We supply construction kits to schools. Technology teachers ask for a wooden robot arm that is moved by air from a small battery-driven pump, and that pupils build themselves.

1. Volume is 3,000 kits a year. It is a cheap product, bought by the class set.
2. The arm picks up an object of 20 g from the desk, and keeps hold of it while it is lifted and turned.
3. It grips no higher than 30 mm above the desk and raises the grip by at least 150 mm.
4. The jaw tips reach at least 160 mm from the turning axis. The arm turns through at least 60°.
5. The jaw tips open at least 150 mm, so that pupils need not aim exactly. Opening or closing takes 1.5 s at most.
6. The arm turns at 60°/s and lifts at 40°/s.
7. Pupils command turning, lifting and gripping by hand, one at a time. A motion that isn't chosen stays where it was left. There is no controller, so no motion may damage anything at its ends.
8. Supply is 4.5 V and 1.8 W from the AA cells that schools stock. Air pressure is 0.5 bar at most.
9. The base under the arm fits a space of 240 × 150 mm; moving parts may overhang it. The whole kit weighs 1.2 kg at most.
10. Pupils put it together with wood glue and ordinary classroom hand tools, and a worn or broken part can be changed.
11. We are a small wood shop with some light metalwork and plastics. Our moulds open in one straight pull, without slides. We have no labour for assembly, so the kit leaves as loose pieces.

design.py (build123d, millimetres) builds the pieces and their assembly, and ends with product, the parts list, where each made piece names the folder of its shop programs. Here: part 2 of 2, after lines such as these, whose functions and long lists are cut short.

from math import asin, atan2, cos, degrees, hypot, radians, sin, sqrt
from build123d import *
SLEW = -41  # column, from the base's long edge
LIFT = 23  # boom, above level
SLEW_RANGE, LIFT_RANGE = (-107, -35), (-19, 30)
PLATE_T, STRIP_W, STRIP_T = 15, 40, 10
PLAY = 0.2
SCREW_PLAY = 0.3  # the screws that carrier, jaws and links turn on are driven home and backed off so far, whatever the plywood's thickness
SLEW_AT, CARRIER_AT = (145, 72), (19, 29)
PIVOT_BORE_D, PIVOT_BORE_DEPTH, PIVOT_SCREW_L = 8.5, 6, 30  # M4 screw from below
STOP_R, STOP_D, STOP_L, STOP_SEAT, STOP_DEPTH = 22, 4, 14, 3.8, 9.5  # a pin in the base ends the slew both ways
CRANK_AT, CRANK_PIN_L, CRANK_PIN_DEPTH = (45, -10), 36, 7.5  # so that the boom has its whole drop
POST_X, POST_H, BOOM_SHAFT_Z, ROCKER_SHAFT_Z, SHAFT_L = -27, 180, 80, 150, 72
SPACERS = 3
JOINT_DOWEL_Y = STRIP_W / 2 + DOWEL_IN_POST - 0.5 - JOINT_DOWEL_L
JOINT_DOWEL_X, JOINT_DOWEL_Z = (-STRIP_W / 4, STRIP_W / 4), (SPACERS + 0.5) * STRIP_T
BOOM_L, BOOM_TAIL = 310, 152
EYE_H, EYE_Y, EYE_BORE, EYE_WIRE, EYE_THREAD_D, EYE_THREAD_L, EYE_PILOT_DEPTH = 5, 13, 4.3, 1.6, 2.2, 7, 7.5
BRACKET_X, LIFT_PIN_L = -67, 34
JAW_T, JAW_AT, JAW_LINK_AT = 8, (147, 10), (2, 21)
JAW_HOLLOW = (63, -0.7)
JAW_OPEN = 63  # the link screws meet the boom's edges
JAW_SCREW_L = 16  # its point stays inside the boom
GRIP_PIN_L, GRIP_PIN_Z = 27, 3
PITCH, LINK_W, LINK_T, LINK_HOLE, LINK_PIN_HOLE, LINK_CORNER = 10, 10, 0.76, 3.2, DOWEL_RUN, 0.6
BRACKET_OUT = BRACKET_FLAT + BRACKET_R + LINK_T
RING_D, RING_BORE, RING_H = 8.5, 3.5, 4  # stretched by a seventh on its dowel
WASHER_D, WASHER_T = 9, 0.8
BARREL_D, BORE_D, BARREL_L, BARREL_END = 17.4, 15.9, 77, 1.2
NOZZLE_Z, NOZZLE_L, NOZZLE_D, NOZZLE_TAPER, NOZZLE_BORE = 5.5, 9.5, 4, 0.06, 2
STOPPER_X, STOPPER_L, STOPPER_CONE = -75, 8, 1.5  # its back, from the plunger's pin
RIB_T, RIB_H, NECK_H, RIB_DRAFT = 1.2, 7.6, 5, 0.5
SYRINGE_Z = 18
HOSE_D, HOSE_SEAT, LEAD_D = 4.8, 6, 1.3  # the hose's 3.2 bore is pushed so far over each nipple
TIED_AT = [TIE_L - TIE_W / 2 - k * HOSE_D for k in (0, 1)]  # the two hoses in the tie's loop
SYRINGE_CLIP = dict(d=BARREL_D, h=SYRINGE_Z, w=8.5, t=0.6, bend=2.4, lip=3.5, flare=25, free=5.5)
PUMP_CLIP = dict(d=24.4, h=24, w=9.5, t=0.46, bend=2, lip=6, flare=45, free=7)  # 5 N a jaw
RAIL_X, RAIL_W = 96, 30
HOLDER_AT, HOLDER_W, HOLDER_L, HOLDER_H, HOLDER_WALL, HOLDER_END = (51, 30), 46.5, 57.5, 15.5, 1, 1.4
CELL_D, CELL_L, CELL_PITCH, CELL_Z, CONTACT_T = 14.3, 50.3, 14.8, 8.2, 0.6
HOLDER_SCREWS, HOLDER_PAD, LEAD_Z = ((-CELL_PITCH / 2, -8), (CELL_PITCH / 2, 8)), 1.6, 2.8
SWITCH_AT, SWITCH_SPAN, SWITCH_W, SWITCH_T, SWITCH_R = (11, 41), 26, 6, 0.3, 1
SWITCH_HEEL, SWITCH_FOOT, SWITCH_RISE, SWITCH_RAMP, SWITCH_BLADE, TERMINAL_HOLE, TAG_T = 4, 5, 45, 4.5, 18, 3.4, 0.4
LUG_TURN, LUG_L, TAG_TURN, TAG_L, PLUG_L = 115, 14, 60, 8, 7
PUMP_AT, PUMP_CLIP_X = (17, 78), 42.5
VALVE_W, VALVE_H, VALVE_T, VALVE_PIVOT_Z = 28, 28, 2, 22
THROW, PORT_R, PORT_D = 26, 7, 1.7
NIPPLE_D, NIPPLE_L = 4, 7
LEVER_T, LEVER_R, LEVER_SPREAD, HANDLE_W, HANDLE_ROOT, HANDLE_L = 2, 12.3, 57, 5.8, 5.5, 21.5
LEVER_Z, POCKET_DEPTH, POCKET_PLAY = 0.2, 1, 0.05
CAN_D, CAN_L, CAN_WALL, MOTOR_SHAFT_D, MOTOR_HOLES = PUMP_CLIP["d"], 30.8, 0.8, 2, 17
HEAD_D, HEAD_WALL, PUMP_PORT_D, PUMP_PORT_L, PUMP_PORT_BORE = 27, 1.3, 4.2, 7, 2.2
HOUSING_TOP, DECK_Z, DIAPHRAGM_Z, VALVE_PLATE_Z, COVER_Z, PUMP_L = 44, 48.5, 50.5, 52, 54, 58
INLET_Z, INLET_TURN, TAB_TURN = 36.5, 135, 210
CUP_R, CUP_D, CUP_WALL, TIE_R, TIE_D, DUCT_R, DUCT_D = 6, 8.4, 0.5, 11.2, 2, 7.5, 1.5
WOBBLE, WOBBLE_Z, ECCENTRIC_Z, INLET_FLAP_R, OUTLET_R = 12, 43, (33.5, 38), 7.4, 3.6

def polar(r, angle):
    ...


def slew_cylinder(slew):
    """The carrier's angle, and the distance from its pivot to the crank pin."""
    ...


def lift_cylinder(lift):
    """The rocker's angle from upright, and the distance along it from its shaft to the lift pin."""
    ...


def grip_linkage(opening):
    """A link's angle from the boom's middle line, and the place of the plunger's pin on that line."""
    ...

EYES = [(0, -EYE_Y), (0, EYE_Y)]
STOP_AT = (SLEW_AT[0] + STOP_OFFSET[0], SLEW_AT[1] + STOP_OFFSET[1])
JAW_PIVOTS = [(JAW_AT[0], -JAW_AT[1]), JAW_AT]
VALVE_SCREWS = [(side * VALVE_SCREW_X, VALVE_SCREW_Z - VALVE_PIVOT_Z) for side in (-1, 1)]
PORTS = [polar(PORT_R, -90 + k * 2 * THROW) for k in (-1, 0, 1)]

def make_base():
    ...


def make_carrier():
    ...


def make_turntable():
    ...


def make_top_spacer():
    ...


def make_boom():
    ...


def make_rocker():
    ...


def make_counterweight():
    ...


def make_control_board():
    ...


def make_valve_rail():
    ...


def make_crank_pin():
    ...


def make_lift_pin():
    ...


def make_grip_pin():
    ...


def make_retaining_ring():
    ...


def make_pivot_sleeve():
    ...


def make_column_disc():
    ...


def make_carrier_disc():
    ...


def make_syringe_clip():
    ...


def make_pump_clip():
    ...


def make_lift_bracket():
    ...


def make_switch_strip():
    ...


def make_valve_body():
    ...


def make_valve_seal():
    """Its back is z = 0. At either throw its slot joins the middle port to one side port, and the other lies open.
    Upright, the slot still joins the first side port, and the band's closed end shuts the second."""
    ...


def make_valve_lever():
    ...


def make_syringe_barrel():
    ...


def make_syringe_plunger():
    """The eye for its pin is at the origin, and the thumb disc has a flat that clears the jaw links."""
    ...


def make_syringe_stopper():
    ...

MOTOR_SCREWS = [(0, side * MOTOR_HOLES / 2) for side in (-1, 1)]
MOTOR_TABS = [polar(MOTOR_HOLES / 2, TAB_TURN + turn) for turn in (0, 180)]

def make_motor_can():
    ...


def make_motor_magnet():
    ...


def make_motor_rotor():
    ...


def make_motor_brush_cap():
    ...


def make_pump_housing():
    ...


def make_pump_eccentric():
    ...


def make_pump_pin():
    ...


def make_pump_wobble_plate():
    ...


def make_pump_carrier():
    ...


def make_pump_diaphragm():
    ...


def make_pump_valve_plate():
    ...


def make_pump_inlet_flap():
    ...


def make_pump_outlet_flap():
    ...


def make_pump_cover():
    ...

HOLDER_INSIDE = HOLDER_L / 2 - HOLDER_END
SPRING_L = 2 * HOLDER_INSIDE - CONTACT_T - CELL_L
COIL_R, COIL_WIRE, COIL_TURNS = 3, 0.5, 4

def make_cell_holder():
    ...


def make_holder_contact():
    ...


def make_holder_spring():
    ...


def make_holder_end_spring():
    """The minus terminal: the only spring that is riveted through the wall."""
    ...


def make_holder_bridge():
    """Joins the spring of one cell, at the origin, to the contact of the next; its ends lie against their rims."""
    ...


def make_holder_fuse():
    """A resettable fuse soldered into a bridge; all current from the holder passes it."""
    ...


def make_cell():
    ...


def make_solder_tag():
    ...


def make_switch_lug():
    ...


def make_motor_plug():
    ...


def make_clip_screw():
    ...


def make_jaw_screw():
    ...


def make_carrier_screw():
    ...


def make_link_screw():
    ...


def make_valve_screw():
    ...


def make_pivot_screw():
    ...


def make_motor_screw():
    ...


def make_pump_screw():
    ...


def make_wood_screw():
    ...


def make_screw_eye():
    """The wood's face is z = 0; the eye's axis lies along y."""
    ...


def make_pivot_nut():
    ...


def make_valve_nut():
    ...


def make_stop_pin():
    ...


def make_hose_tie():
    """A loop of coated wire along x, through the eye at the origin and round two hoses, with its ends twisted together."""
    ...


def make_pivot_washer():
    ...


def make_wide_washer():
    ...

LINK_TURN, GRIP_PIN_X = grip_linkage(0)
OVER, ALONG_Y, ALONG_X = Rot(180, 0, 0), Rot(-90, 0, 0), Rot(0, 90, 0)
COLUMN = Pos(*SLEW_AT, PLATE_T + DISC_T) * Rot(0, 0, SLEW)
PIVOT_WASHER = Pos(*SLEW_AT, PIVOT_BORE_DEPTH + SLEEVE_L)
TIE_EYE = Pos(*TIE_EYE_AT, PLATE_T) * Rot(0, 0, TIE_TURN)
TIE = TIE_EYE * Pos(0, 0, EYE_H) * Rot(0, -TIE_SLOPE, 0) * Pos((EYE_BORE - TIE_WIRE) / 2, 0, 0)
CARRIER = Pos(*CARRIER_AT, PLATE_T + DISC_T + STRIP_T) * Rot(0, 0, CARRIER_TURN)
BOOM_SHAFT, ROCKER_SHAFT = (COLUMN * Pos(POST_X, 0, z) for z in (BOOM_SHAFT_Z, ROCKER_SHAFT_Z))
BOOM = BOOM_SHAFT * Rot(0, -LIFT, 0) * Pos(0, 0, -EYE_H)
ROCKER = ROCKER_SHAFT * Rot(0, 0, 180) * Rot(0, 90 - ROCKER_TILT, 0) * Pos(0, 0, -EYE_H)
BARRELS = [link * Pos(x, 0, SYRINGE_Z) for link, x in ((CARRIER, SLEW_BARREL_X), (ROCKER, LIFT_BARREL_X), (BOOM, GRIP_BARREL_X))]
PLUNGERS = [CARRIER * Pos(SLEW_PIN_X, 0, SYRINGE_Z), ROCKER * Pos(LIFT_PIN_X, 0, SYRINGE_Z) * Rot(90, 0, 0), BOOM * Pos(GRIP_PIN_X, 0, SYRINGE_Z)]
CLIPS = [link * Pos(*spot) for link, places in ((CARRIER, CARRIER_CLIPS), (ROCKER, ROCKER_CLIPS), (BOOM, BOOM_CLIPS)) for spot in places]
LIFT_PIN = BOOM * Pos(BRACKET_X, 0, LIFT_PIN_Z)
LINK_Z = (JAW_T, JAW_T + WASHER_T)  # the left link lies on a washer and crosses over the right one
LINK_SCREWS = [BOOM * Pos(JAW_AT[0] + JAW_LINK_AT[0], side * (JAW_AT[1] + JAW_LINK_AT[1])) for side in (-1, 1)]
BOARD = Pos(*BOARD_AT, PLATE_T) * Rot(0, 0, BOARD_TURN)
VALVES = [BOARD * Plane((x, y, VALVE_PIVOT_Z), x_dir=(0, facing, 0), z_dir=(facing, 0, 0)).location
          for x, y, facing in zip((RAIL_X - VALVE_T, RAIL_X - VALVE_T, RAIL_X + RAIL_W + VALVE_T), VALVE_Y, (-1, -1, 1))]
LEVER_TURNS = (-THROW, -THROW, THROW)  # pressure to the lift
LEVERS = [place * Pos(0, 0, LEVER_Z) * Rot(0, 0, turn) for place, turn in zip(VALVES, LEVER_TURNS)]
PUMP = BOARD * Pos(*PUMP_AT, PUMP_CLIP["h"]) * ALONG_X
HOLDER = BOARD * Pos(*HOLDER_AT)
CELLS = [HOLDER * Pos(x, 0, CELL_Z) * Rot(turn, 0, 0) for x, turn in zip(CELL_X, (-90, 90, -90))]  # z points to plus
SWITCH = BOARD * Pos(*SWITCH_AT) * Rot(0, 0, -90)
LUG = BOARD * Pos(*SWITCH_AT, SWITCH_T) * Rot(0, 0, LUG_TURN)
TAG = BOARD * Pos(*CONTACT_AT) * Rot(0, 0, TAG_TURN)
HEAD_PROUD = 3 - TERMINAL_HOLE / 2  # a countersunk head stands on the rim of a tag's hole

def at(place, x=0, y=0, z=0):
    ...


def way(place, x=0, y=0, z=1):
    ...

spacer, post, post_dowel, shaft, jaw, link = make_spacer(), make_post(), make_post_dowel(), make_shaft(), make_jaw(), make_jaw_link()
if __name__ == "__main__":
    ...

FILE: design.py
    retainer, syringe_clip, eye = make_retaining_ring(), make_syringe_clip(), make_screw_eye()
    barrel, plunger, stopper = make_syringe_barrel(), make_syringe_plunger(), make_syringe_stopper()
    valve_body, valve_lever, valve_screw, valve_nut = make_valve_body(), make_valve_lever(), make_valve_screw(), make_valve_nut()
    clip_screw, jaw_screw, link_screw, wood_screw = make_clip_screw(), make_jaw_screw(), make_link_screw(), make_wood_screw()
    wide_washer, valve_seal, motor_plug = make_wide_washer(), make_valve_seal(), make_motor_plug()
    cell, contact, spring = make_cell(), make_holder_contact(), make_holder_spring()
    motor_screw, pump_screw, inlet_flap = make_motor_screw(), make_pump_screw(), make_pump_inlet_flap()
    sides = (Rot(0, 0, 180), Rot(0, 0, 0))  # right, left

    assembly = Compound(children=[
        make_base(),  # Base-1
        Pos(*SLEW_AT, PLATE_T) * make_column_disc(),  # Column disc-1
        Pos(*CARRIER_AT, PLATE_T) * make_carrier_disc(),  # Carrier disc-1
        Pos(*SLEW_AT, PIVOT_BORE_DEPTH) * OVER * make_pivot_screw(),  # Pivot screw-1
        Pos(*SLEW_AT, PIVOT_BORE_DEPTH) * make_pivot_sleeve(),  # Pivot sleeve-1
        PIVOT_WASHER * make_pivot_washer(),  # Pivot washer-1
        PIVOT_WASHER * Pos(0, 0, WASHER_T) * make_pivot_nut(),  # Pivot nut-1
        Pos(*STOP_AT, PLATE_T - STOP_DEPTH) * make_stop_pin(),  # Stop pin-1
        CARRIER * make_carrier(),  # Carrier-1
        CARRIER * Pos(0, 0, SCREW_PLAY) * Rot(0, 0, -30) * make_carrier_screw(),  # Carrier screw-1
        COLUMN * make_turntable(),  # Turntable-1
        *[COLUMN * Pos(0, 0, k * STRIP_T) * spacer for k in range(1, SPACERS)],  # Spacer
        COLUMN * Pos(0, 0, SPACERS * STRIP_T) * make_top_spacer(),  # Top spacer-1
        *[COLUMN * Pos(POST_X, 0, 0) * side * Pos(0, STRIP_W / 2, 0) * post for side in sides],  # Post
        *[COLUMN * Pos(POST_X + x, 0, JOINT_DOWEL_Z) * side * ALONG_Y * Pos(0, 0, JOINT_DOWEL_Y) * post_dowel for side in sides for x in JOINT_DOWEL_X],  # Post dowel
        COLUMN * Pos(*CRANK_AT, STRIP_T - CRANK_PIN_DEPTH) * make_crank_pin(),  # Crank pin-1
        *[place * ALONG_Y * Pos(0, 0, -SHAFT_L / 2) * shaft for place in (BOOM_SHAFT, ROCKER_SHAFT)],  # Shaft
        *[place * side * ALONG_Y * Pos(0, 0, STRIP_W / 2 + STRIP_T) * retainer for place in (BOOM_SHAFT, ROCKER_SHAFT) for side in sides],  # Retaining ring
        *[PLUNGERS[0] * side * Pos(0, 0, NECK_H + PLAY) * retainer for side in (OVER, Rot(0, 0, 0))],  # Retaining ring
        *[LIFT_PIN * side * ALONG_Y * Pos(0, 0, BRACKET_OUT) * retainer for side in sides],  # Retaining ring
        *[BOOM * Pos(GRIP_PIN_X, 0, z) * retainer for z in (JAW_T - PLAY - RING_H, SYRINGE_Z + NECK_H)],  # Retaining ring
        BOOM * make_boom(),  # Boom-1
        BOOM * Pos(-BOOM_TAIL, 0, 0) * make_counterweight(),  # Counterweight-1
        BOOM * Pos(BRACKET_X, 0, 0) * make_lift_bracket(),  # Lift bracket-1
        LIFT_PIN * ALONG_Y * Pos(0, 0, -LIFT_PIN_L / 2) * make_lift_pin(),  # Lift pin-1
        ROCKER * make_rocker(),  # Rocker-1
        *[place * Pos(*spot) * eye for place in (BOOM, ROCKER) for spot in EYES],  # Screw eye
        TIE_EYE * eye,  # Screw eye-5
        TIE * make_hose_tie(),  # Hose tie-1
        *[place * syringe_clip for place in CLIPS],  # Syringe clip
        *[place * Pos(0, 0, SYRINGE_CLIP["t"]) * clip_screw for place in CLIPS],  # Clip screw
        BOOM * Pos(BRACKET_X, 0, LINK_T) * clip_screw,  # Clip screw-7
        *[place * barrel for place in BARRELS],  # Syringe barrel
        *[place * plunger for place in PLUNGERS],  # Syringe plunger
        *[place * stopper for place in PLUNGERS],  # Syringe stopper
        BOOM * Pos(*JAW_PIVOTS[0], JAW_T) * OVER * jaw,  # Jaw-1
        BOOM * Pos(*JAW_PIVOTS[1]) * jaw,  # Jaw-2
        *[BOOM * Pos(*spot, JAW_T + SCREW_PLAY) * jaw_screw for spot in JAW_PIVOTS],  # Jaw screw
        *[BOOM * Pos(GRIP_PIN_X, 0, z) * Rot(0, 0, side * LINK_TURN) * link for side, z in zip((-1, 1), LINK_Z)],  # Jaw link
        *[place * Pos(0, 0, z + LINK_T + SCREW_PLAY) * link_screw for place, z in zip(LINK_SCREWS, LINK_Z)],  # Link screw
        BOOM * Pos(GRIP_PIN_X, 0, GRIP_PIN_Z) * make_grip_pin(),  # Grip pin-1
        BOARD * make_control_board(),  # Control board-1
        BOARD * Pos(RAIL_X, 0, 0) * make_valve_rail(),  # Valve rail-1
        *[place * valve_body for place in VALVES],  # Valve body
        *[place * valve_lever for place in LEVERS],  # Valve lever
        *[place * Pos(0, 0, POCKET_DEPTH) * valve_seal for place in LEVERS],  # Valve seal
        *[place * Pos(0, 0, -VALVE_T) * OVER * valve_screw for place in VALVES],  # Valve screw
        *[place * Pos(0, 0, LEVER_Z + LEVER_T) * wide_washer for place in VALVES],  # Wide washer
        LINK_SCREWS[1] * Pos(0, 0, JAW_T) * wide_washer,  # Wide washer-4
        *[place * Pos(0, 0, LEVER_Z + LEVER_T + WASHER_T) * valve_nut for place in VALVES],  # Valve nut
        *[place * Pos(*spot, -0.05) * wood_screw for place in VALVES for spot in VALVE_SCREWS],  # Wood screw
        *[HOLDER * Pos(*spot, HOLDER_PAD - 0.05) * wood_screw for spot in HOLDER_SCREWS],  # Wood screw
        *[place * Pos(0, 0, TAG_T + HEAD_PROUD) * wood_screw for place in (LUG, TAG)],  # Terminal screw
        SWITCH * make_switch_strip(),  # Switch strip-1
        LUG * make_switch_lug(),  # Switch lug-1
        TAG * make_solder_tag(),  # Solder tag-1
        HOLDER * make_cell_holder(),  # Cell holder-1
        *[place * Pos(0, 0, HOLDER_INSIDE) * OVER * contact for place in CELLS],  # Holder contact
        *[place * Pos(0, 0, -HOLDER_INSIDE) * spring for place in CELLS[:2]],  # Holder spring
        CELLS[2] * Pos(0, 0, -HOLDER_INSIDE) * make_holder_end_spring(),  # Holder end spring-1
        CELLS[0] * Pos(0, 0, -HOLDER_INSIDE) * make_holder_fuse(),  # Holder fuse-1
        CELLS[1] * Pos(0, 0, -HOLDER_INSIDE) * make_holder_bridge(),  # Holder bridge-1
        *[place * Pos(0, 0, SPRING_L - HOLDER_INSIDE) * cell for place in CELLS],  # Cell
        BOARD * Pos(PUMP_CLIP_X, PUMP_AT[1]) * make_pump_clip(),  # Pump clip-1
        BOARD * Pos(PUMP_CLIP_X, PUMP_AT[1], PUMP_CLIP["t"]) * clip_screw,  # Clip screw-8
        PUMP * make_motor_can(),  # Motor can-1
        PUMP * Pos(0, 0, 9) * make_motor_magnet(),  # Motor magnet-1
        PUMP * make_motor_rotor(),  # Motor rotor-1
        PUMP * make_motor_brush_cap(),  # Motor brush cap-1
        *[PUMP * Pos(*spot) * Rot(0, 0, TAB_TURN) * motor_plug for spot in MOTOR_TABS],  # Motor plug
        PUMP * make_pump_housing(),  # Pump housing-1
        *[PUMP * Pos(*spot, CAN_L + 1.7) * motor_screw for spot in MOTOR_SCREWS],  # Motor screw
        PUMP * make_pump_eccentric(),  # Pump eccentric-1
        PUMP * make_pump_pin(),  # Pump pin-1
        PUMP * make_pump_wobble_plate(),  # Pump wobble plate-1
        PUMP * make_pump_carrier(),  # Pump carrier-1
        PUMP * make_pump_diaphragm(),  # Pump diaphragm-1
        PUMP * make_pump_valve_plate(),  # Pump valve plate-1
        *[PUMP * Pos(*polar(INLET_FLAP_R, 120 * k), VALVE_PLATE_Z) * OVER * inlet_flap for k in range(3)],  # Pump inlet flap
        PUMP * Pos(0, 0, COVER_Z) * make_pump_outlet_flap(),  # Pump outlet flap-1
        PUMP * make_pump_cover(),  # Pump cover-1
        *[PUMP * Pos(*polar(TIE_R, 60 + 120 * k), PUMP_L - 1.5) * pump_screw for k in range(3)],  # Pump screw
    ])

    def copies(name, *numbers):
        return [f"{name}-{n}" for n in numbers]

    def made(name, material, finish, **words):
        return {name: {"folder": name.lower().replace(" ", "_"), "material": material, "finish": finish, **words}}

    def part_of(unit, name, material, finish, grams, **words):
        return {name: {"bought": unit, "material": material, "finish": finish, "grams": grams, **words}}

    def thread(d, pitch, length):
        return [{"male": True, "d": d, "pitch": pitch, "from": [0, 0, 0], "to": [0, 0, -length]}]

    def hinge(name, on, moves, place, axis, travel, **words):
        return {"name": name, "type": "hinge", "on": on, "moves": moves, "at": at(place), "axis": way(place, *axis), "range": [round(v, 2) for v in travel], **words}

    def stroke(name, on, moves, place, travel):
        return {"name": name, "type": "slide", "on": on, "moves": moves, "at": at(place, STOPPER_X), "axis": way(place, 1, 0, 0), "range": [round(v, 2) for v in travel]}

    def swept(linkage, which, ends, now):
        values = [linkage(ends[0] + (ends[1] - ends[0]) * k / 20)[which] - linkage(now)[which] for k in range(21)]
        return min(*values, 0), max(*values, 0)

    def put(names, place, direction, travel):
        return {"put": [names] if isinstance(names, str) else names, "from": way(place, *direction), "travel": travel}

    def first(*names):
        return {"put": list(names)}

    def syringe(n):
        return [f"Syringe {part}-{n}" for part in ("barrel", "plunger", "stopper")]

    def run(d, finish, points):
        return {"d": d, "finish": finish, "through": points}

    def course(start, *legs):
        """A hose or lead from end to end; between them, each leg is a body, a frame, and the points passed in that frame."""
        *legs, end = legs
        points = [start, *([body, at(place, *point)] for body, place, *passed in legs for point in passed), end]
        for before, point, after in zip(points, points[1:], points[2:]):
            here = Vector(point[1])
            point.append([round(v, 3) for v in ((here - Vector(before[1])).normalized() + (Vector(after[1]) - here).normalized()).normalized()])
        return points

    def hose(*legs):
        def pushed_on(end, sense):
            body, tip, direction = end
            return [body, [round(v, 3) for v in Vector(tip) + Vector(direction) * sense * HOSE_SEAT], direction]

        return run(HOSE_D, "clear", [pushed_on(legs[0], -1), *course(*legs), pushed_on(legs[-1], 1)])

    def lead(colour, *legs):
        return run(LEAD_D, f"{colour} plastic", course(*legs))

    def on(body, place, point, direction):
        return [body, at(place, *point), way(place, *direction)]

    def port(valve, number, sense):
        """The tip of a valve's nipple; sense is 1 where a hose leaves it, -1 where it arrives."""
        return on("base", VALVES[valve], (*PORTS[number], -VALVE_T - NIPPLE_L), (0, 0, -sense))

    def mouth(valve, number):
        return at(VALVES[valve], *PORTS[number], 1 - VALVE_T - NIPPLE_L)

    def nozzle(body, n):
        return on(body, BARRELS[n], (-NOZZLE_L, 0, NOZZLE_Z), (1, 0, 0))

    def scene(seconds, slew, lift, grip, switch=None, **valves):
        move = {"slew": slew, "lift": lift, "grip": grip, **{f"{name} valve": 2 * THROW * over for name, over in valves.items()}}
        return {"move": move if switch is None else {**move, "switch": switch}, "seconds": seconds}

    WORLD, UP, DOWN, LEFT, RIGHT = Location(), (0, 0, 1), (0, 0, -1), (0, 1, 0), (0, -1, 0)
    WHITE, GREY, RED = "white plastic", "#8c8a88 plastic", "#b0141e paint"
    VALVE_NAMES = ("cylinder", "branch", "selector")
    BAR, PISTON_PEAK, SLEW_PEAK, LIFT_PEAK = 0.5, 10, 0.38, 0.44
    SYRINGE = "10 ml syringe barrel with rubber stopper, as air cylinder, bore 15.9, Luer slip"
    AIR_PUMP = "370 diaphragm air pump 4.5 V 0.4 A, 2 L/min, 50 kPa pressure and vacuum"
    CELL_HOLDER = "cell holder 3 x AA, open, with leads and resettable fuse 0.75 A between two cells"
    PUMP_PARTS = [*(f"Motor {part}-1" for part in ("can", "magnet", "rotor", "brush cap")), *copies("Motor screw", 1, 2), *copies("Pump screw", 1, 2, 3),
                  *copies("Pump inlet flap", 1, 2, 3),
                  *(f"Pump {part}-1" for part in ("housing", "eccentric", "pin", "wobble plate", "carrier", "diaphragm", "valve plate", "outlet flap", "cover"))]
    HOLDER_PARTS = ["Cell holder-1", *copies("Holder contact", 1, 2, 3), *copies("Holder spring", 1, 2), "Holder end spring-1", "Holder fuse-1", "Holder bridge-1"]
    LINK_SWING = LINK_TURN - grip_linkage(JAW_OPEN)[0] + JAW_OPEN
    BLADE_Z = SWITCH_RAMP * sin(radians(SWITCH_RISE)) + (2 * SWITCH_R + SWITCH_T) * (1 - cos(radians(SWITCH_RISE)))
    BLADE_REACH = SWITCH_RAMP * cos(radians(SWITCH_RISE)) + (2 * SWITCH_R + SWITCH_T) * sin(radians(SWITCH_RISE)) + SWITCH_BLADE
    PRESS = round(degrees((BLADE_Z - TAG_T - HEAD_PROUD) / BLADE_REACH), 1)

    product = {
        "name": "Wooden pneumatic robot arm kit with electric air pump",
        "yearly": 3000,
        "pieces": {
            **{k: v for name in ("Base", "Carrier", "Turntable", "Boom", "Rocker", "Jaw", "Control board", "Valve rail")
               for k, v in made(name, "plywood", "plywood").items()},
            **{k: v for name in ("Spacer", "Top spacer", "Post") for k, v in made(name, "spruce", "spruce").items()},
            **{k: v for name in ("Shaft", "Crank pin", "Lift pin", "Grip pin", "Post dowel") for k, v in made(name, "beech", "beech").items()},
            **made("Counterweight", "maple", "maple"),
            **made("Column disc", "PP", WHITE), **made("Carrier disc", "PP", WHITE),
            **made("Retaining ring", "rubber EPDM", "black rubber"),
            **made("Syringe clip", "spring steel", "zinc steel", flexible=True), **made("Pump clip", "spring steel", "zinc steel", flexible=True),
            **made("Jaw link", "steel DC01", RED), **made("Lift bracket", "steel DC01", RED),
            **made("Switch strip", "phosphor bronze", "phosphor bronze"),
            **made("Valve body", "ABS", GREY), **made("Valve lever", "acetal (POM)", GREY), **made("Valve seal", "rubber NBR", "black rubber"),
            **made("Pivot sleeve", "brass C260", "brass"),
            **made("Syringe plunger", "PP", "#eeeef2 plastic"),
            **part_of(SYRINGE, "Syringe barrel", "PP", "clear", 3.4),
            **part_of(SYRINGE, "Syringe stopper", "rubber NR", "black rubber", 1.4),
            **part_of(AIR_PUMP, "Motor can", "steel DC01", "zinc steel", 18),
            **part_of(AIR_PUMP, "Motor magnet", "ferrite", "dark grey plastic", 13),
            **part_of(AIR_PUMP, "Motor rotor", "electrical steel M400-50A", "copper", 15),
            **part_of(AIR_PUMP, "Motor brush cap", "steel DC01", "zinc steel", 3),
            **part_of(AIR_PUMP, "Motor screw", "steel", "zinc steel", 0.3),
            **part_of(AIR_PUMP, "Pump housing", "ABS", WHITE, 2.6),
            **part_of(AIR_PUMP, "Pump eccentric", "acetal (POM)", WHITE, 0.3),
            **part_of(AIR_PUMP, "Pump pin", "steel", "steel", 0.1),
            **part_of(AIR_PUMP, "Pump wobble plate", "acetal (POM)", WHITE, 0.3),
            **part_of(AIR_PUMP, "Pump carrier", "ABS", WHITE, 1.5),
            **part_of(AIR_PUMP, "Pump diaphragm", "rubber EPDM", "black rubber", 1.2),
            **part_of(AIR_PUMP, "Pump valve plate", "ABS", WHITE, 1.2),
            **part_of(AIR_PUMP, "Pump inlet flap", "rubber EPDM", "black rubber", 0.01),
            **part_of(AIR_PUMP, "Pump outlet flap", "rubber EPDM", "black rubber", 0.03),
            **part_of(AIR_PUMP, "Pump cover", "ABS", WHITE, 1.9),
            **part_of(AIR_PUMP, "Pump screw", "steel", "zinc steel", 0.5),
            **part_of(CELL_HOLDER, "Cell holder", "PP", "black plastic", 6),
            **part_of(CELL_HOLDER, "Holder contact", "brass C260", "brass", 0.2),
            **part_of(CELL_HOLDER, "Holder spring", "spring steel", "zinc steel", 0.3),
            **part_of(CELL_HOLDER, "Holder end spring", "spring steel", "brass", 0.3),
            **part_of(CELL_HOLDER, "Holder bridge", "spring steel", "zinc steel", 0.02),
            **part_of(CELL_HOLDER, "Holder fuse", "steel", "#d9b13b plastic", 0.05),
            "Cell": {"bought": "CELL AA", "finish": "#b8923a paint", "grams": 23},
            **part_of("flat receptacle 2.8 with insulating sleeve", "Motor plug", "brass C260", "#e6dcd8 plastic", 0.3),
            **part_of("crimp ring terminal M3", "Switch lug", "brass C260", "zinc steel", 0.4),
            **part_of("solder tag M3", "Solder tag", "brass C260", "brass", 0.1),
            **part_of("screw eye 2.2 x 7, eye 4.3", "Screw eye", "steel", "zinc steel", 0.5, threads=thread(EYE_THREAD_D, -1, EYE_THREAD_L)),
            **part_of("thread-forming pan head screw DIN 7500 C M3x20", "Link screw", "steel", "zinc steel", 1.3, threads=thread(3, -0.5, 20)),
            **part_of("wide washer ISO 7093 M3", "Wide washer", "steel", "zinc steel", 0.35),
            **part_of("plastic-coated tie wire 1.2", "Hose tie", "steel", WHITE, 0.2),
            "Stop pin": {"bought": f"ISO2338 {STOP_D}x{STOP_L}", "finish": "steel"},
            "Clip screw": {"bought": "TAPPING 2.9x9.5", "finish": "zinc steel"},
            "Jaw screw": {"bought": f"TAPPING 2.9x{JAW_SCREW_L}", "finish": "zinc steel"},
            "Carrier screw": {"bought": "TAPPING 3.5x22", "finish": "zinc steel"},
            "Wood screw": {"bought": "WOOD 3x12", "finish": "brass"},
            "Terminal screw": {"bought": "WOOD 3x12", "finish": "brass"},
            "Valve screw": {"bought": "ISO7045 M3x10", "finish": "zinc steel"},
            "Valve nut": {"bought": "ISO10511 M3", "finish": "zinc steel"},
            "Pivot screw": {"bought": f"ISO7045 M4x{PIVOT_SCREW_L}", "finish": "zinc steel"},
            "Pivot washer": {"bought": "ISO7089 M4", "finish": "zinc steel"},
            "Pivot nut": {"bought": "ISO10511 M4", "finish": "zinc steel"},
        },
        "bodies": {
            "base": ["Base-1"],
            "column": ["Turntable-1", *copies("Spacer", 1, 2), "Top spacer-1", *copies("Post", 1, 2), *copies("Post dowel", 1, 2, 3, 4), "Crank pin-1",
                       *copies("Shaft", 1, 2), *copies("Retaining ring", 1, 2, 3, 4, 5, 6)],
            "carrier": ["Carrier-1", *copies("Syringe clip", 1, 2), *copies("Clip screw", 1, 2), "Syringe barrel-1"],
            "slew plunger": syringe(1)[1:],
            "rocker": ["Rocker-1", *copies("Screw eye", 3, 4), *copies("Syringe clip", 3, 4), *copies("Clip screw", 3, 4), "Syringe barrel-2"],
            "lift plunger": syringe(2)[1:],
            "boom": ["Boom-1", "Counterweight-1", "Lift bracket-1", "Lift pin-1", *copies("Retaining ring", 7, 8), *copies("Screw eye", 1, 2),
                     *copies("Syringe clip", 5, 6), *copies("Clip screw", 5, 6, 7), "Syringe barrel-3", *copies("Jaw screw", 1, 2)],
            "grip plunger": [*syringe(3)[1:], "Grip pin-1", *copies("Retaining ring", 9, 10)],
            "right jaw": ["Jaw-1", "Link screw-1"],
            "left jaw": ["Jaw-2", "Link screw-2", "Wide washer-4"],
            "right link": ["Jaw link-1"],
            "left link": ["Jaw link-2"],
            **{f"{name} lever": [f"Valve lever-{n + 1}", f"Valve seal-{n + 1}"] for n, name in enumerate(VALVE_NAMES)},
        },
        "joins": [
            ["Spacer-1", "Turntable-1", "glue"], ["Spacer-2", "Spacer-1", "glue"], ["Top spacer-1", "Spacer-2", "glue"],
            *([f"Post-{n}", layer, "glue"] for n in (1, 2) for layer in ("Turntable-1", "Spacer-1", "Spacer-2", "Top spacer-1")),
            *([f"Post dowel-{n + 1}", piece, "glue"] for n in range(4) for piece in (f"Post-{n // 2 + 1}", "Top spacer-1")),
            ["Crank pin-1", "Turntable-1", "glue"], ["Counterweight-1", "Boom-1", "glue"], ["Valve rail-1", "Control board-1", "glue"],
            *([f"Retaining ring-{2 * n + k + 1}", pin, "press"]
              for n, pin in enumerate(("Shaft-1", "Shaft-2", "Crank pin-1", "Lift pin-1", "Grip pin-1")) for k in range(2)),
            *([f"Syringe clip-{n + 1}", f"Syringe barrel-{n // 2 + 1}", "clamp"] for n in range(6)),
            *([f"Syringe plunger-{n}", f"Syringe stopper-{n}", "snap"] for n in (1, 2, 3)),
            ["Pivot sleeve-1", "Base-1", "press"], ["Stop pin-1", "Base-1", "press"], ["Hose tie-1", "Screw eye-5", "linked"],
            ["Pump clip-1", "Motor can-1", "clamp"],
            *([f"Cell-{n}", "Cell holder-1", "snap"] for n in (1, 2, 3)),
            *([f"Holder spring-{n}", "Cell holder-1", "press"] for n in (1, 2)),
            *([f"Motor plug-{n}", "Motor brush cap-1", "press"] for n in (1, 2)),  # spring receptacles, pushed on and pulled off by hand
        ],
        # No controller ends the travel, so each axis runs onto a stop: the slew onto its pin, with the stopper still over 5 inside the barrel and the raised tail 3 clear
        # of the base; the boom onto the crank pin or the top spacer; the jaws onto each other, or with their link screws onto the boom
        "joints": [
            hinge("slew", "base", "column", COLUMN, UP, [v - SLEW for v in SLEW_RANGE]),
            hinge("lift", "column", "boom", BOOM_SHAFT, RIGHT, [v - LIFT for v in LIFT_RANGE]),
            stroke("grip", "boom", "grip plunger", PLUNGERS[2], swept(grip_linkage, 1, (0, JAW_OPEN), 0)),
            hinge("carrier swing", "base", "carrier", CARRIER, UP, swept(slew_cylinder, 0, SLEW_RANGE, SLEW)),
            stroke("slew stroke", "carrier", "slew plunger", PLUNGERS[0], swept(slew_cylinder, 1, SLEW_RANGE, SLEW)),
            hinge("rocker swing", "column", "rocker", ROCKER_SHAFT, LEFT, swept(lift_cylinder, 0, LIFT_RANGE, LIFT)),
            stroke("lift stroke", "rocker", "lift plunger", PLUNGERS[1], swept(lift_cylinder, 1, LIFT_RANGE, LIFT)),
            hinge("right jaw", "boom", "right jaw", BOOM * Pos(*JAW_PIVOTS[0]), DOWN, (0, JAW_OPEN)),
            hinge("left jaw", "boom", "left jaw", BOOM * Pos(*JAW_PIVOTS[1]), UP, (0, JAW_OPEN)),
            hinge("right link", "right jaw", "right link", LINK_SCREWS[0] * Pos(0, 0, LINK_Z[0]), UP, (0, LINK_SWING)),
            hinge("left link", "left jaw", "left link", LINK_SCREWS[1] * Pos(0, 0, LINK_Z[1]), DOWN, (0, LINK_SWING)),
            *(hinge(f"{name} valve", "base", f"{name} lever", VALVES[n], (0, 0, -LEVER_TURNS[n]), (0, 2 * THROW),
                    holds_by=[f"Valve seal-{n + 1}", f"Valve body-{n + 1}"])
              for n, name in enumerate(VALVE_NAMES)),
        ],
        "limbs": [{"name": "switch", "of": "Switch strip-1", "box": [[SWITCH_FOOT, -SWITCH_W, -1], [2 * SWITCH_SPAN, SWITCH_W, 10]],
                   "at": at(SWITCH, SWITCH_FOOT, 0, SWITCH_T / 2), "axis": way(SWITCH, *LEFT), "range": [0, PRESS]}],
        "stops": [
            *({"joint": "slew", "at": end - SLEW, "between": ["Turntable-1", "Stop pin-1"]} for end in SLEW_RANGE),
            *({"joint": "lift", "at": end - LIFT, "between": ["Boom-1", stop]} for end, stop in zip(LIFT_RANGE, ("Crank pin-1", "Top spacer-1"))),
            *({"joint": f"{name} valve", "at": end, "between": [f"Valve lever-{n + 1}", f"Valve body-{n + 1}"]}
              for n, name in enumerate(VALVE_NAMES) for end in (0, 2 * THROW)),
            {"joint": "switch", "at": PRESS, "between": ["switch", "Terminal screw-2"]},
        ],
        "loops": [
            {"between": ["slew plunger", "column"], "at": at(PLUNGERS[0]), "axis": way(COLUMN)},
            {"between": ["lift plunger", "boom"], "at": at(LIFT_PIN), "axis": way(BOOM, *LEFT)},
            *({"between": [f"{side} link", "grip plunger"], "at": at(BOOM, GRIP_PIN_X, 0, z), "axis": way(BOOM)} for side, z in zip(("right", "left"), LINK_Z)),
        ],
        # A piston of 199 mm2 gives 8 N at 40 kPa and 10 N at 50 kPa, of which its stopper takes about 3 N. Over the range the slew's lever
        # is 36 to 46 mm and the boom's 42 to 62 mm; the ratings are for 38 and 44 mm, before friction
        "drives": [
            {"joint": "slew", "by": syringe(1)[::2], "rated": 0.3, "peak": SLEW_PEAK, "speed": 60},
            {"joint": "lift", "by": syringe(2)[::2], "rated": 0.35, "peak": LIFT_PEAK, "speed": 40},
            {"joint": "grip", "by": syringe(3)[::2], "rated": 8, "peak": PISTON_PEAK, "speed": 25},
        ],
        "tools": [{"on": "Boom-1", "at": at(BOOM, JAW_AT[0] + JAW_HOLLOW[0], 0, JAW_T / 2), "payload_kg": 0.02}],
        # Supply: one rail, 4.5 V and 0.4 A from three AA cells in series. Its only load is the pump's motor:
        # holder plus, red lead, contact screw, switch strip, red lead, motor, black lead, holder minus. Letting go of the strip stops the pump.
        # The cells are alkaline and the only bare gap in the circuit is the switch, in series with the motor. A resettable fuse joins the first two cells,
        # so that it also carries what shorted leads draw: it holds 0.75 A and trips at 1.5 A.
        # Air: both pump ports go to the selector valve, which passes pressure or suction to the branch valve and leaves the other port open to the air.
        # The branch valve serves the slew or the cylinder valve. That one has three settings: gripper; upright, to carry; and lift with the gripper let go.
        # Upright, within 8 degrees, it feeds the lift and keeps the gripper's air shut in, whatever the other two levers do. With 50 kPa behind its stopper each
        # jaw presses with about 1 N in its hollow and 0.7 N at its tip.
        "cables": [
            # pressure and suction
            hose(on("base", PUMP, (0, 0, PUMP_L + PUMP_PORT_L), UP), port(2, 2, -1)),
            hose(on("base", PUMP, (*polar(HEAD_D / 2 + PUMP_PORT_L, INLET_TURN), INLET_Z), (*polar(1, INLET_TURN), 0)),
                 ("base", BOARD, (61, 106, 46), (78, 113, 41), (88, 109, 36), (100, 81, 26)), port(2, 0, -1)),
            # selector valve to branch valve, round the selector's back
            hose(port(2, 1, 1), ("base", BOARD, (105, 86, 14), (100, 99, 13), (107, 112, 12), (123, 115, 9),
                                 (139, 99, 6), (140, 80, 8), (136, 62, 12), (122, 53, 14)), port(1, 1, -1)),
            # branch valve to cylinder valve, in a long loop
            hose(port(1, 0, 1), ("base", BOARD, (136, 52, 20), (148, 57, 19)),
                 ("base", WORLD, (-35, 30, 26), (-28, 51, 28), (-28, 60, 42), (-29, 55, 56), (-30, 37, 62), (-33, 14, 55), (-46, -8, 47), (-55, -14, 42)), port(0, 1, -1)),
            # slew and lift: the tie holds both to the base, so that no pull passes between the arm and the control board
            hose(port(1, 2, 1), ("base", BOARD, (128, 46, 17)), ("base", WORLD, (-44, 23, 23), (-39, 62, 12), (-12, 71.5, 19)), ("base", TIE, (TIED_AT[0], 0, 0)),
                 ("base", WORLD, (4, 39, 43.5), (10.5, 31.5, 47.5)), nozzle("carrier", 0)),
            hose(port(0, 0, 1), ("base", WORLD, (-70, -13, 32), (-51, 4, 24), (-39, 31, 12), (-28, 51, 9), (-16, 60, 14)), ("base", TIE, (TIED_AT[1], 0, 0)),
                 ("base", WORLD, (18, 58, 33), (58, 55, 27), (100, 55, 42)), ("column", COLUMN, (17, -32, 74), (29, -38, 110), (39, -31, 157)),
                 ("rocker", COLUMN, (32, -17, 200), (18, -9, 210), (0, -2, 212)), nozzle("rocker", 1)),
            # gripper: 460 long, it needs 365 at the far end of the slew, where its bight slides up off the table; bight and bow are drawn through fixed points
            hose(port(0, 2, 1), ("base", BOARD, (117, 18, 23), (121, 31, 33), (103, 58, 39), (103, 75, 33), (107, 92, 25), (117, 115, 3)),
                 ("base", WORLD, (-60, 102, 4), (-49, 128, 6), (-47, 140, 23), (-44, 137, 52), (-32, 130, 74), (-9, 125, 91)), ("column", BOOM, (-76, -33, 53)),
                 ("boom", BOOM, (-42, -12, 28), (-21, -3, 23)), nozzle("boom", 2)),
            # plus to the contact, strip to the motor, motor to minus
            lead("red", on("base", CELLS[0], (0, 0, HOLDER_L / 2 + 0.4), UP), ("base", BOARD, (30, 66, 8), (21, 74, 7), (15, 69, 3), (17, 52, 1), (18, 32, 1)),
                 on("base", TAG, (TAG_L - 1, 0, TAG_T + LEAD_D / 2), (-1, 0, 0))),
            lead("red", on("base", LUG, (LUG_L, 0, 1.5), (1, 0, 0)), ("base", BOARD, (0, 62, 9), (2, 70, 23)), on("base", PUMP, (*MOTOR_TABS[0], -PLUG_L), UP)),
            lead("black", on("base", PUMP, (*MOTOR_TABS[1], -PLUG_L), DOWN),
                 ("base", BOARD, (4, 81, 9), (10, 76, 2), (17, 66, 1), (28, 60.5, 1), (35, 59.6, 0.7), (46, 59.6, 0.7), (49, 60, 0.7), (55, 64, 2.5)),
                 ("base", HOLDER, *((CELL_PITCH / 2, y, LEAD_Z) for y in (HOLDER_L / 2 + 1, 20, -14, -22))),
                 on("base", HOLDER, (CELL_PITCH - COIL_R, 1.3 - HOLDER_INSIDE, CELL_Z - 2), (1, 0, 1))),
        ],
        "order": [
            first("Base-1"),
            put(["Pivot sleeve-1", "Stop pin-1", "Screw eye-5"], WORLD, UP, 30),
            put(["Column disc-1", "Carrier disc-1"], WORLD, UP, 30),
            {"group": "column", "steps": [
                first("Turntable-1"), put("Spacer-1", COLUMN, UP, 20), put("Spacer-2", COLUMN, UP, 20), put("Top spacer-1", COLUMN, UP, 20),
                put(copies("Post dowel", 1, 2), COLUMN, RIGHT, 20), put(copies("Post dowel", 3, 4), COLUMN, LEFT, 20),
                put("Post-1", COLUMN, RIGHT, 20), put("Post-2", COLUMN, LEFT, 20),
                put("Crank pin-1", COLUMN, UP, 20), put("Retaining ring-5", COLUMN, UP, 40)]},
            put("@column", WORLD, UP, 40),
            put("Pivot screw-1", WORLD, DOWN, 40), put("Pivot washer-1", WORLD, UP, 30), put("Pivot nut-1", WORLD, UP, 30),
            *({"group": f"syringe {n + 1}", "steps": [first(*syringe(n + 1)[::2]), put(f"Syringe plunger-{n + 1}", place, (1, 0, 0), BARREL_L)]}
              for n, place in enumerate(PLUNGERS)),
            {"group": "carrier", "steps": [first("Carrier-1"), put(copies("Syringe clip", 1, 2), CARRIER, UP, 20), put(copies("Clip screw", 1, 2), CARRIER, UP, 45)]},
            put("@carrier", WORLD, UP, 40), put("Carrier screw-1", WORLD, UP, 40),
            put("@syringe 1", WORLD, UP, 40), put("Retaining ring-6", WORLD, UP, 20),
            {"group": "boom", "steps": [
                first("Boom-1"), put(["Counterweight-1", "Lift bracket-1", *copies("Syringe clip", 5, 6), *copies("Screw eye", 1, 2)], BOOM, UP, 20),
                put(copies("Clip screw", 5, 6, 7), BOOM, UP, 45)]},
            put("@boom", BOOM, (-1, 0, 0), 200),
            put("Shaft-1", COLUMN, RIGHT, 80), put("Retaining ring-1", COLUMN, RIGHT, 20), put("Retaining ring-2", COLUMN, LEFT, 20),
            put("Jaw-1", BOOM, UP, 20), put("Jaw-2", BOOM, UP, 20), put(copies("Jaw screw", 1, 2), BOOM, UP, 30),
            {"group": "grip pin", "steps": [first("Grip pin-1"), put("Retaining ring-9", BOOM, DOWN, 15), put("Jaw link-1", BOOM, UP, 30), put("Jaw link-2", BOOM, UP, 30)]},
            put("Wide washer-4", BOOM, UP, 20), put("@grip pin", BOOM, UP, 30), put(copies("Link screw", 1, 2), BOOM, UP, 30),
            put("@syringe 3", BOOM, UP, 30), put("Retaining ring-10", BOOM, UP, 20),
            {"group": "rocker", "steps": [
                first("Rocker-1"), put([*copies("Syringe clip", 3, 4), *copies("Screw eye", 3, 4)], ROCKER, UP, 20), put(copies("Clip screw", 3, 4), ROCKER, UP, 45),
                put("@syringe 2", ROCKER, UP, 30)]},
            put("@rocker", ROCKER, (-1, 0, 0), 160),

            put("Shaft-2", COLUMN, RIGHT, 80), put("Lift pin-1", COLUMN, RIGHT, 50),
            put(copies("Retaining ring", 3, 7), COLUMN, RIGHT, 20), put(copies("Retaining ring", 4, 8), COLUMN, LEFT, 20),
            *({"group": f"valve {n + 1}", "steps": [
                {"group": f"lever {n + 1}", "steps": [first(f"Valve lever-{n + 1}"), put(f"Valve seal-{n + 1}", valve, DOWN, 10)]},
                first(f"Valve body-{n + 1}"),
                {"put": [f"@lever {n + 1}"], "turn": {"at": at(valve), "axis": way(valve), "angle": -LEVER_TURNS[n]},
                 "path": [[4 * v for v in way(valve, 0, 1, 0)], [15 * v for v in way(valve)]]},
                put(f"Valve screw-{n + 1}", valve, DOWN, 25), put(f"Wide washer-{n + 1}", valve, UP, 15), put(f"Valve nut-{n + 1}", valve, UP, 15)]} for n, valve in enumerate(VALVES)),
            {"group": "valve bank", "steps": [
                first("Valve rail-1"),
                *(step for n, valve in enumerate(VALVES) for step in (put(f"@valve {n + 1}", valve, UP, 25), put(copies("Wood screw", 2 * n + 1, 2 * n + 2), valve, UP, 25)))]},
            {"group": "controls", "steps": [
                first("Control board-1"), put("@valve bank", BOARD, UP, 30),
                put("Solder tag-1", BOARD, UP, 20), put("Terminal screw-2", BOARD, UP, 25),
                put(["Pump clip-1", "Switch strip-1"], BOARD, UP, 20), put("Switch lug-1", BOARD, UP, 20), put("Terminal screw-1", BOARD, UP, 25),
                put("Clip screw-8", BOARD, UP, 55), put(PUMP_PARTS, BOARD, UP, 45),
                put(copies("Motor plug", 1, 2), PUMP, DOWN, 15),
                put(HOLDER_PARTS, BOARD, UP, 30), put(copies("Wood screw", 7, 8), BOARD, UP, 35), put(copies("Cell", 1, 2, 3), BOARD, UP, 30)]},
            put("@controls", WORLD, UP, 40),
            {"put": ["Hose tie-1"], "in_place": "tied"},
        ],
        "show": [
            scene(0.3, 0, 0, 0, switch=PRESS, selector=1),  # suction
            scene(1, 0, -41, 0),
            scene(0.2, 0, -41, 0, cylinder=1),
            scene(0.8, 0, -41, -28),
            scene(0.2, 0, -41, -28, selector=0),  # pressure
            scene(0.8, 0, -41, 0),
            scene(0.2, 0, -41, 0, cylinder=0.5),  # the gripper's air is shut in
            scene(1, 0, 0, 0),
            scene(0.3, 0, 0, 0, selector=1, branch=1),
            scene(1.1, -60, 0, 0),
            scene(0.2, -60, 0, 0, switch=0),
        ],
        "spec": {
            "grams": 900,
            "volts": 4.5, "watts": 1.8,
            "loads": [{"joint": "slew", "newton_metres": SLEW_PEAK}, {"joint": "lift", "newton_metres": LIFT_PEAK}, {"joint": "grip", "newtons": PISTON_PEAK},
                      *({"in": syringe(n)[0], "bar": BAR} for n in (1, 2, 3))],
            "flows": [{"of": "air", "bar": BAR, "in": mouth(n, 1), "out": mouth(n, side), "open": {f"{name} valve": thrown}, "shut": {f"{name} valve": THROW if side == 2 else 2 * THROW - thrown}, "bore": 1.5}
                      for n, name in enumerate(VALVE_NAMES) for side, thrown in zip((0, 2) if LEVER_TURNS[n] < 0 else (2, 0), (0, 2 * THROW))],
        },
    }
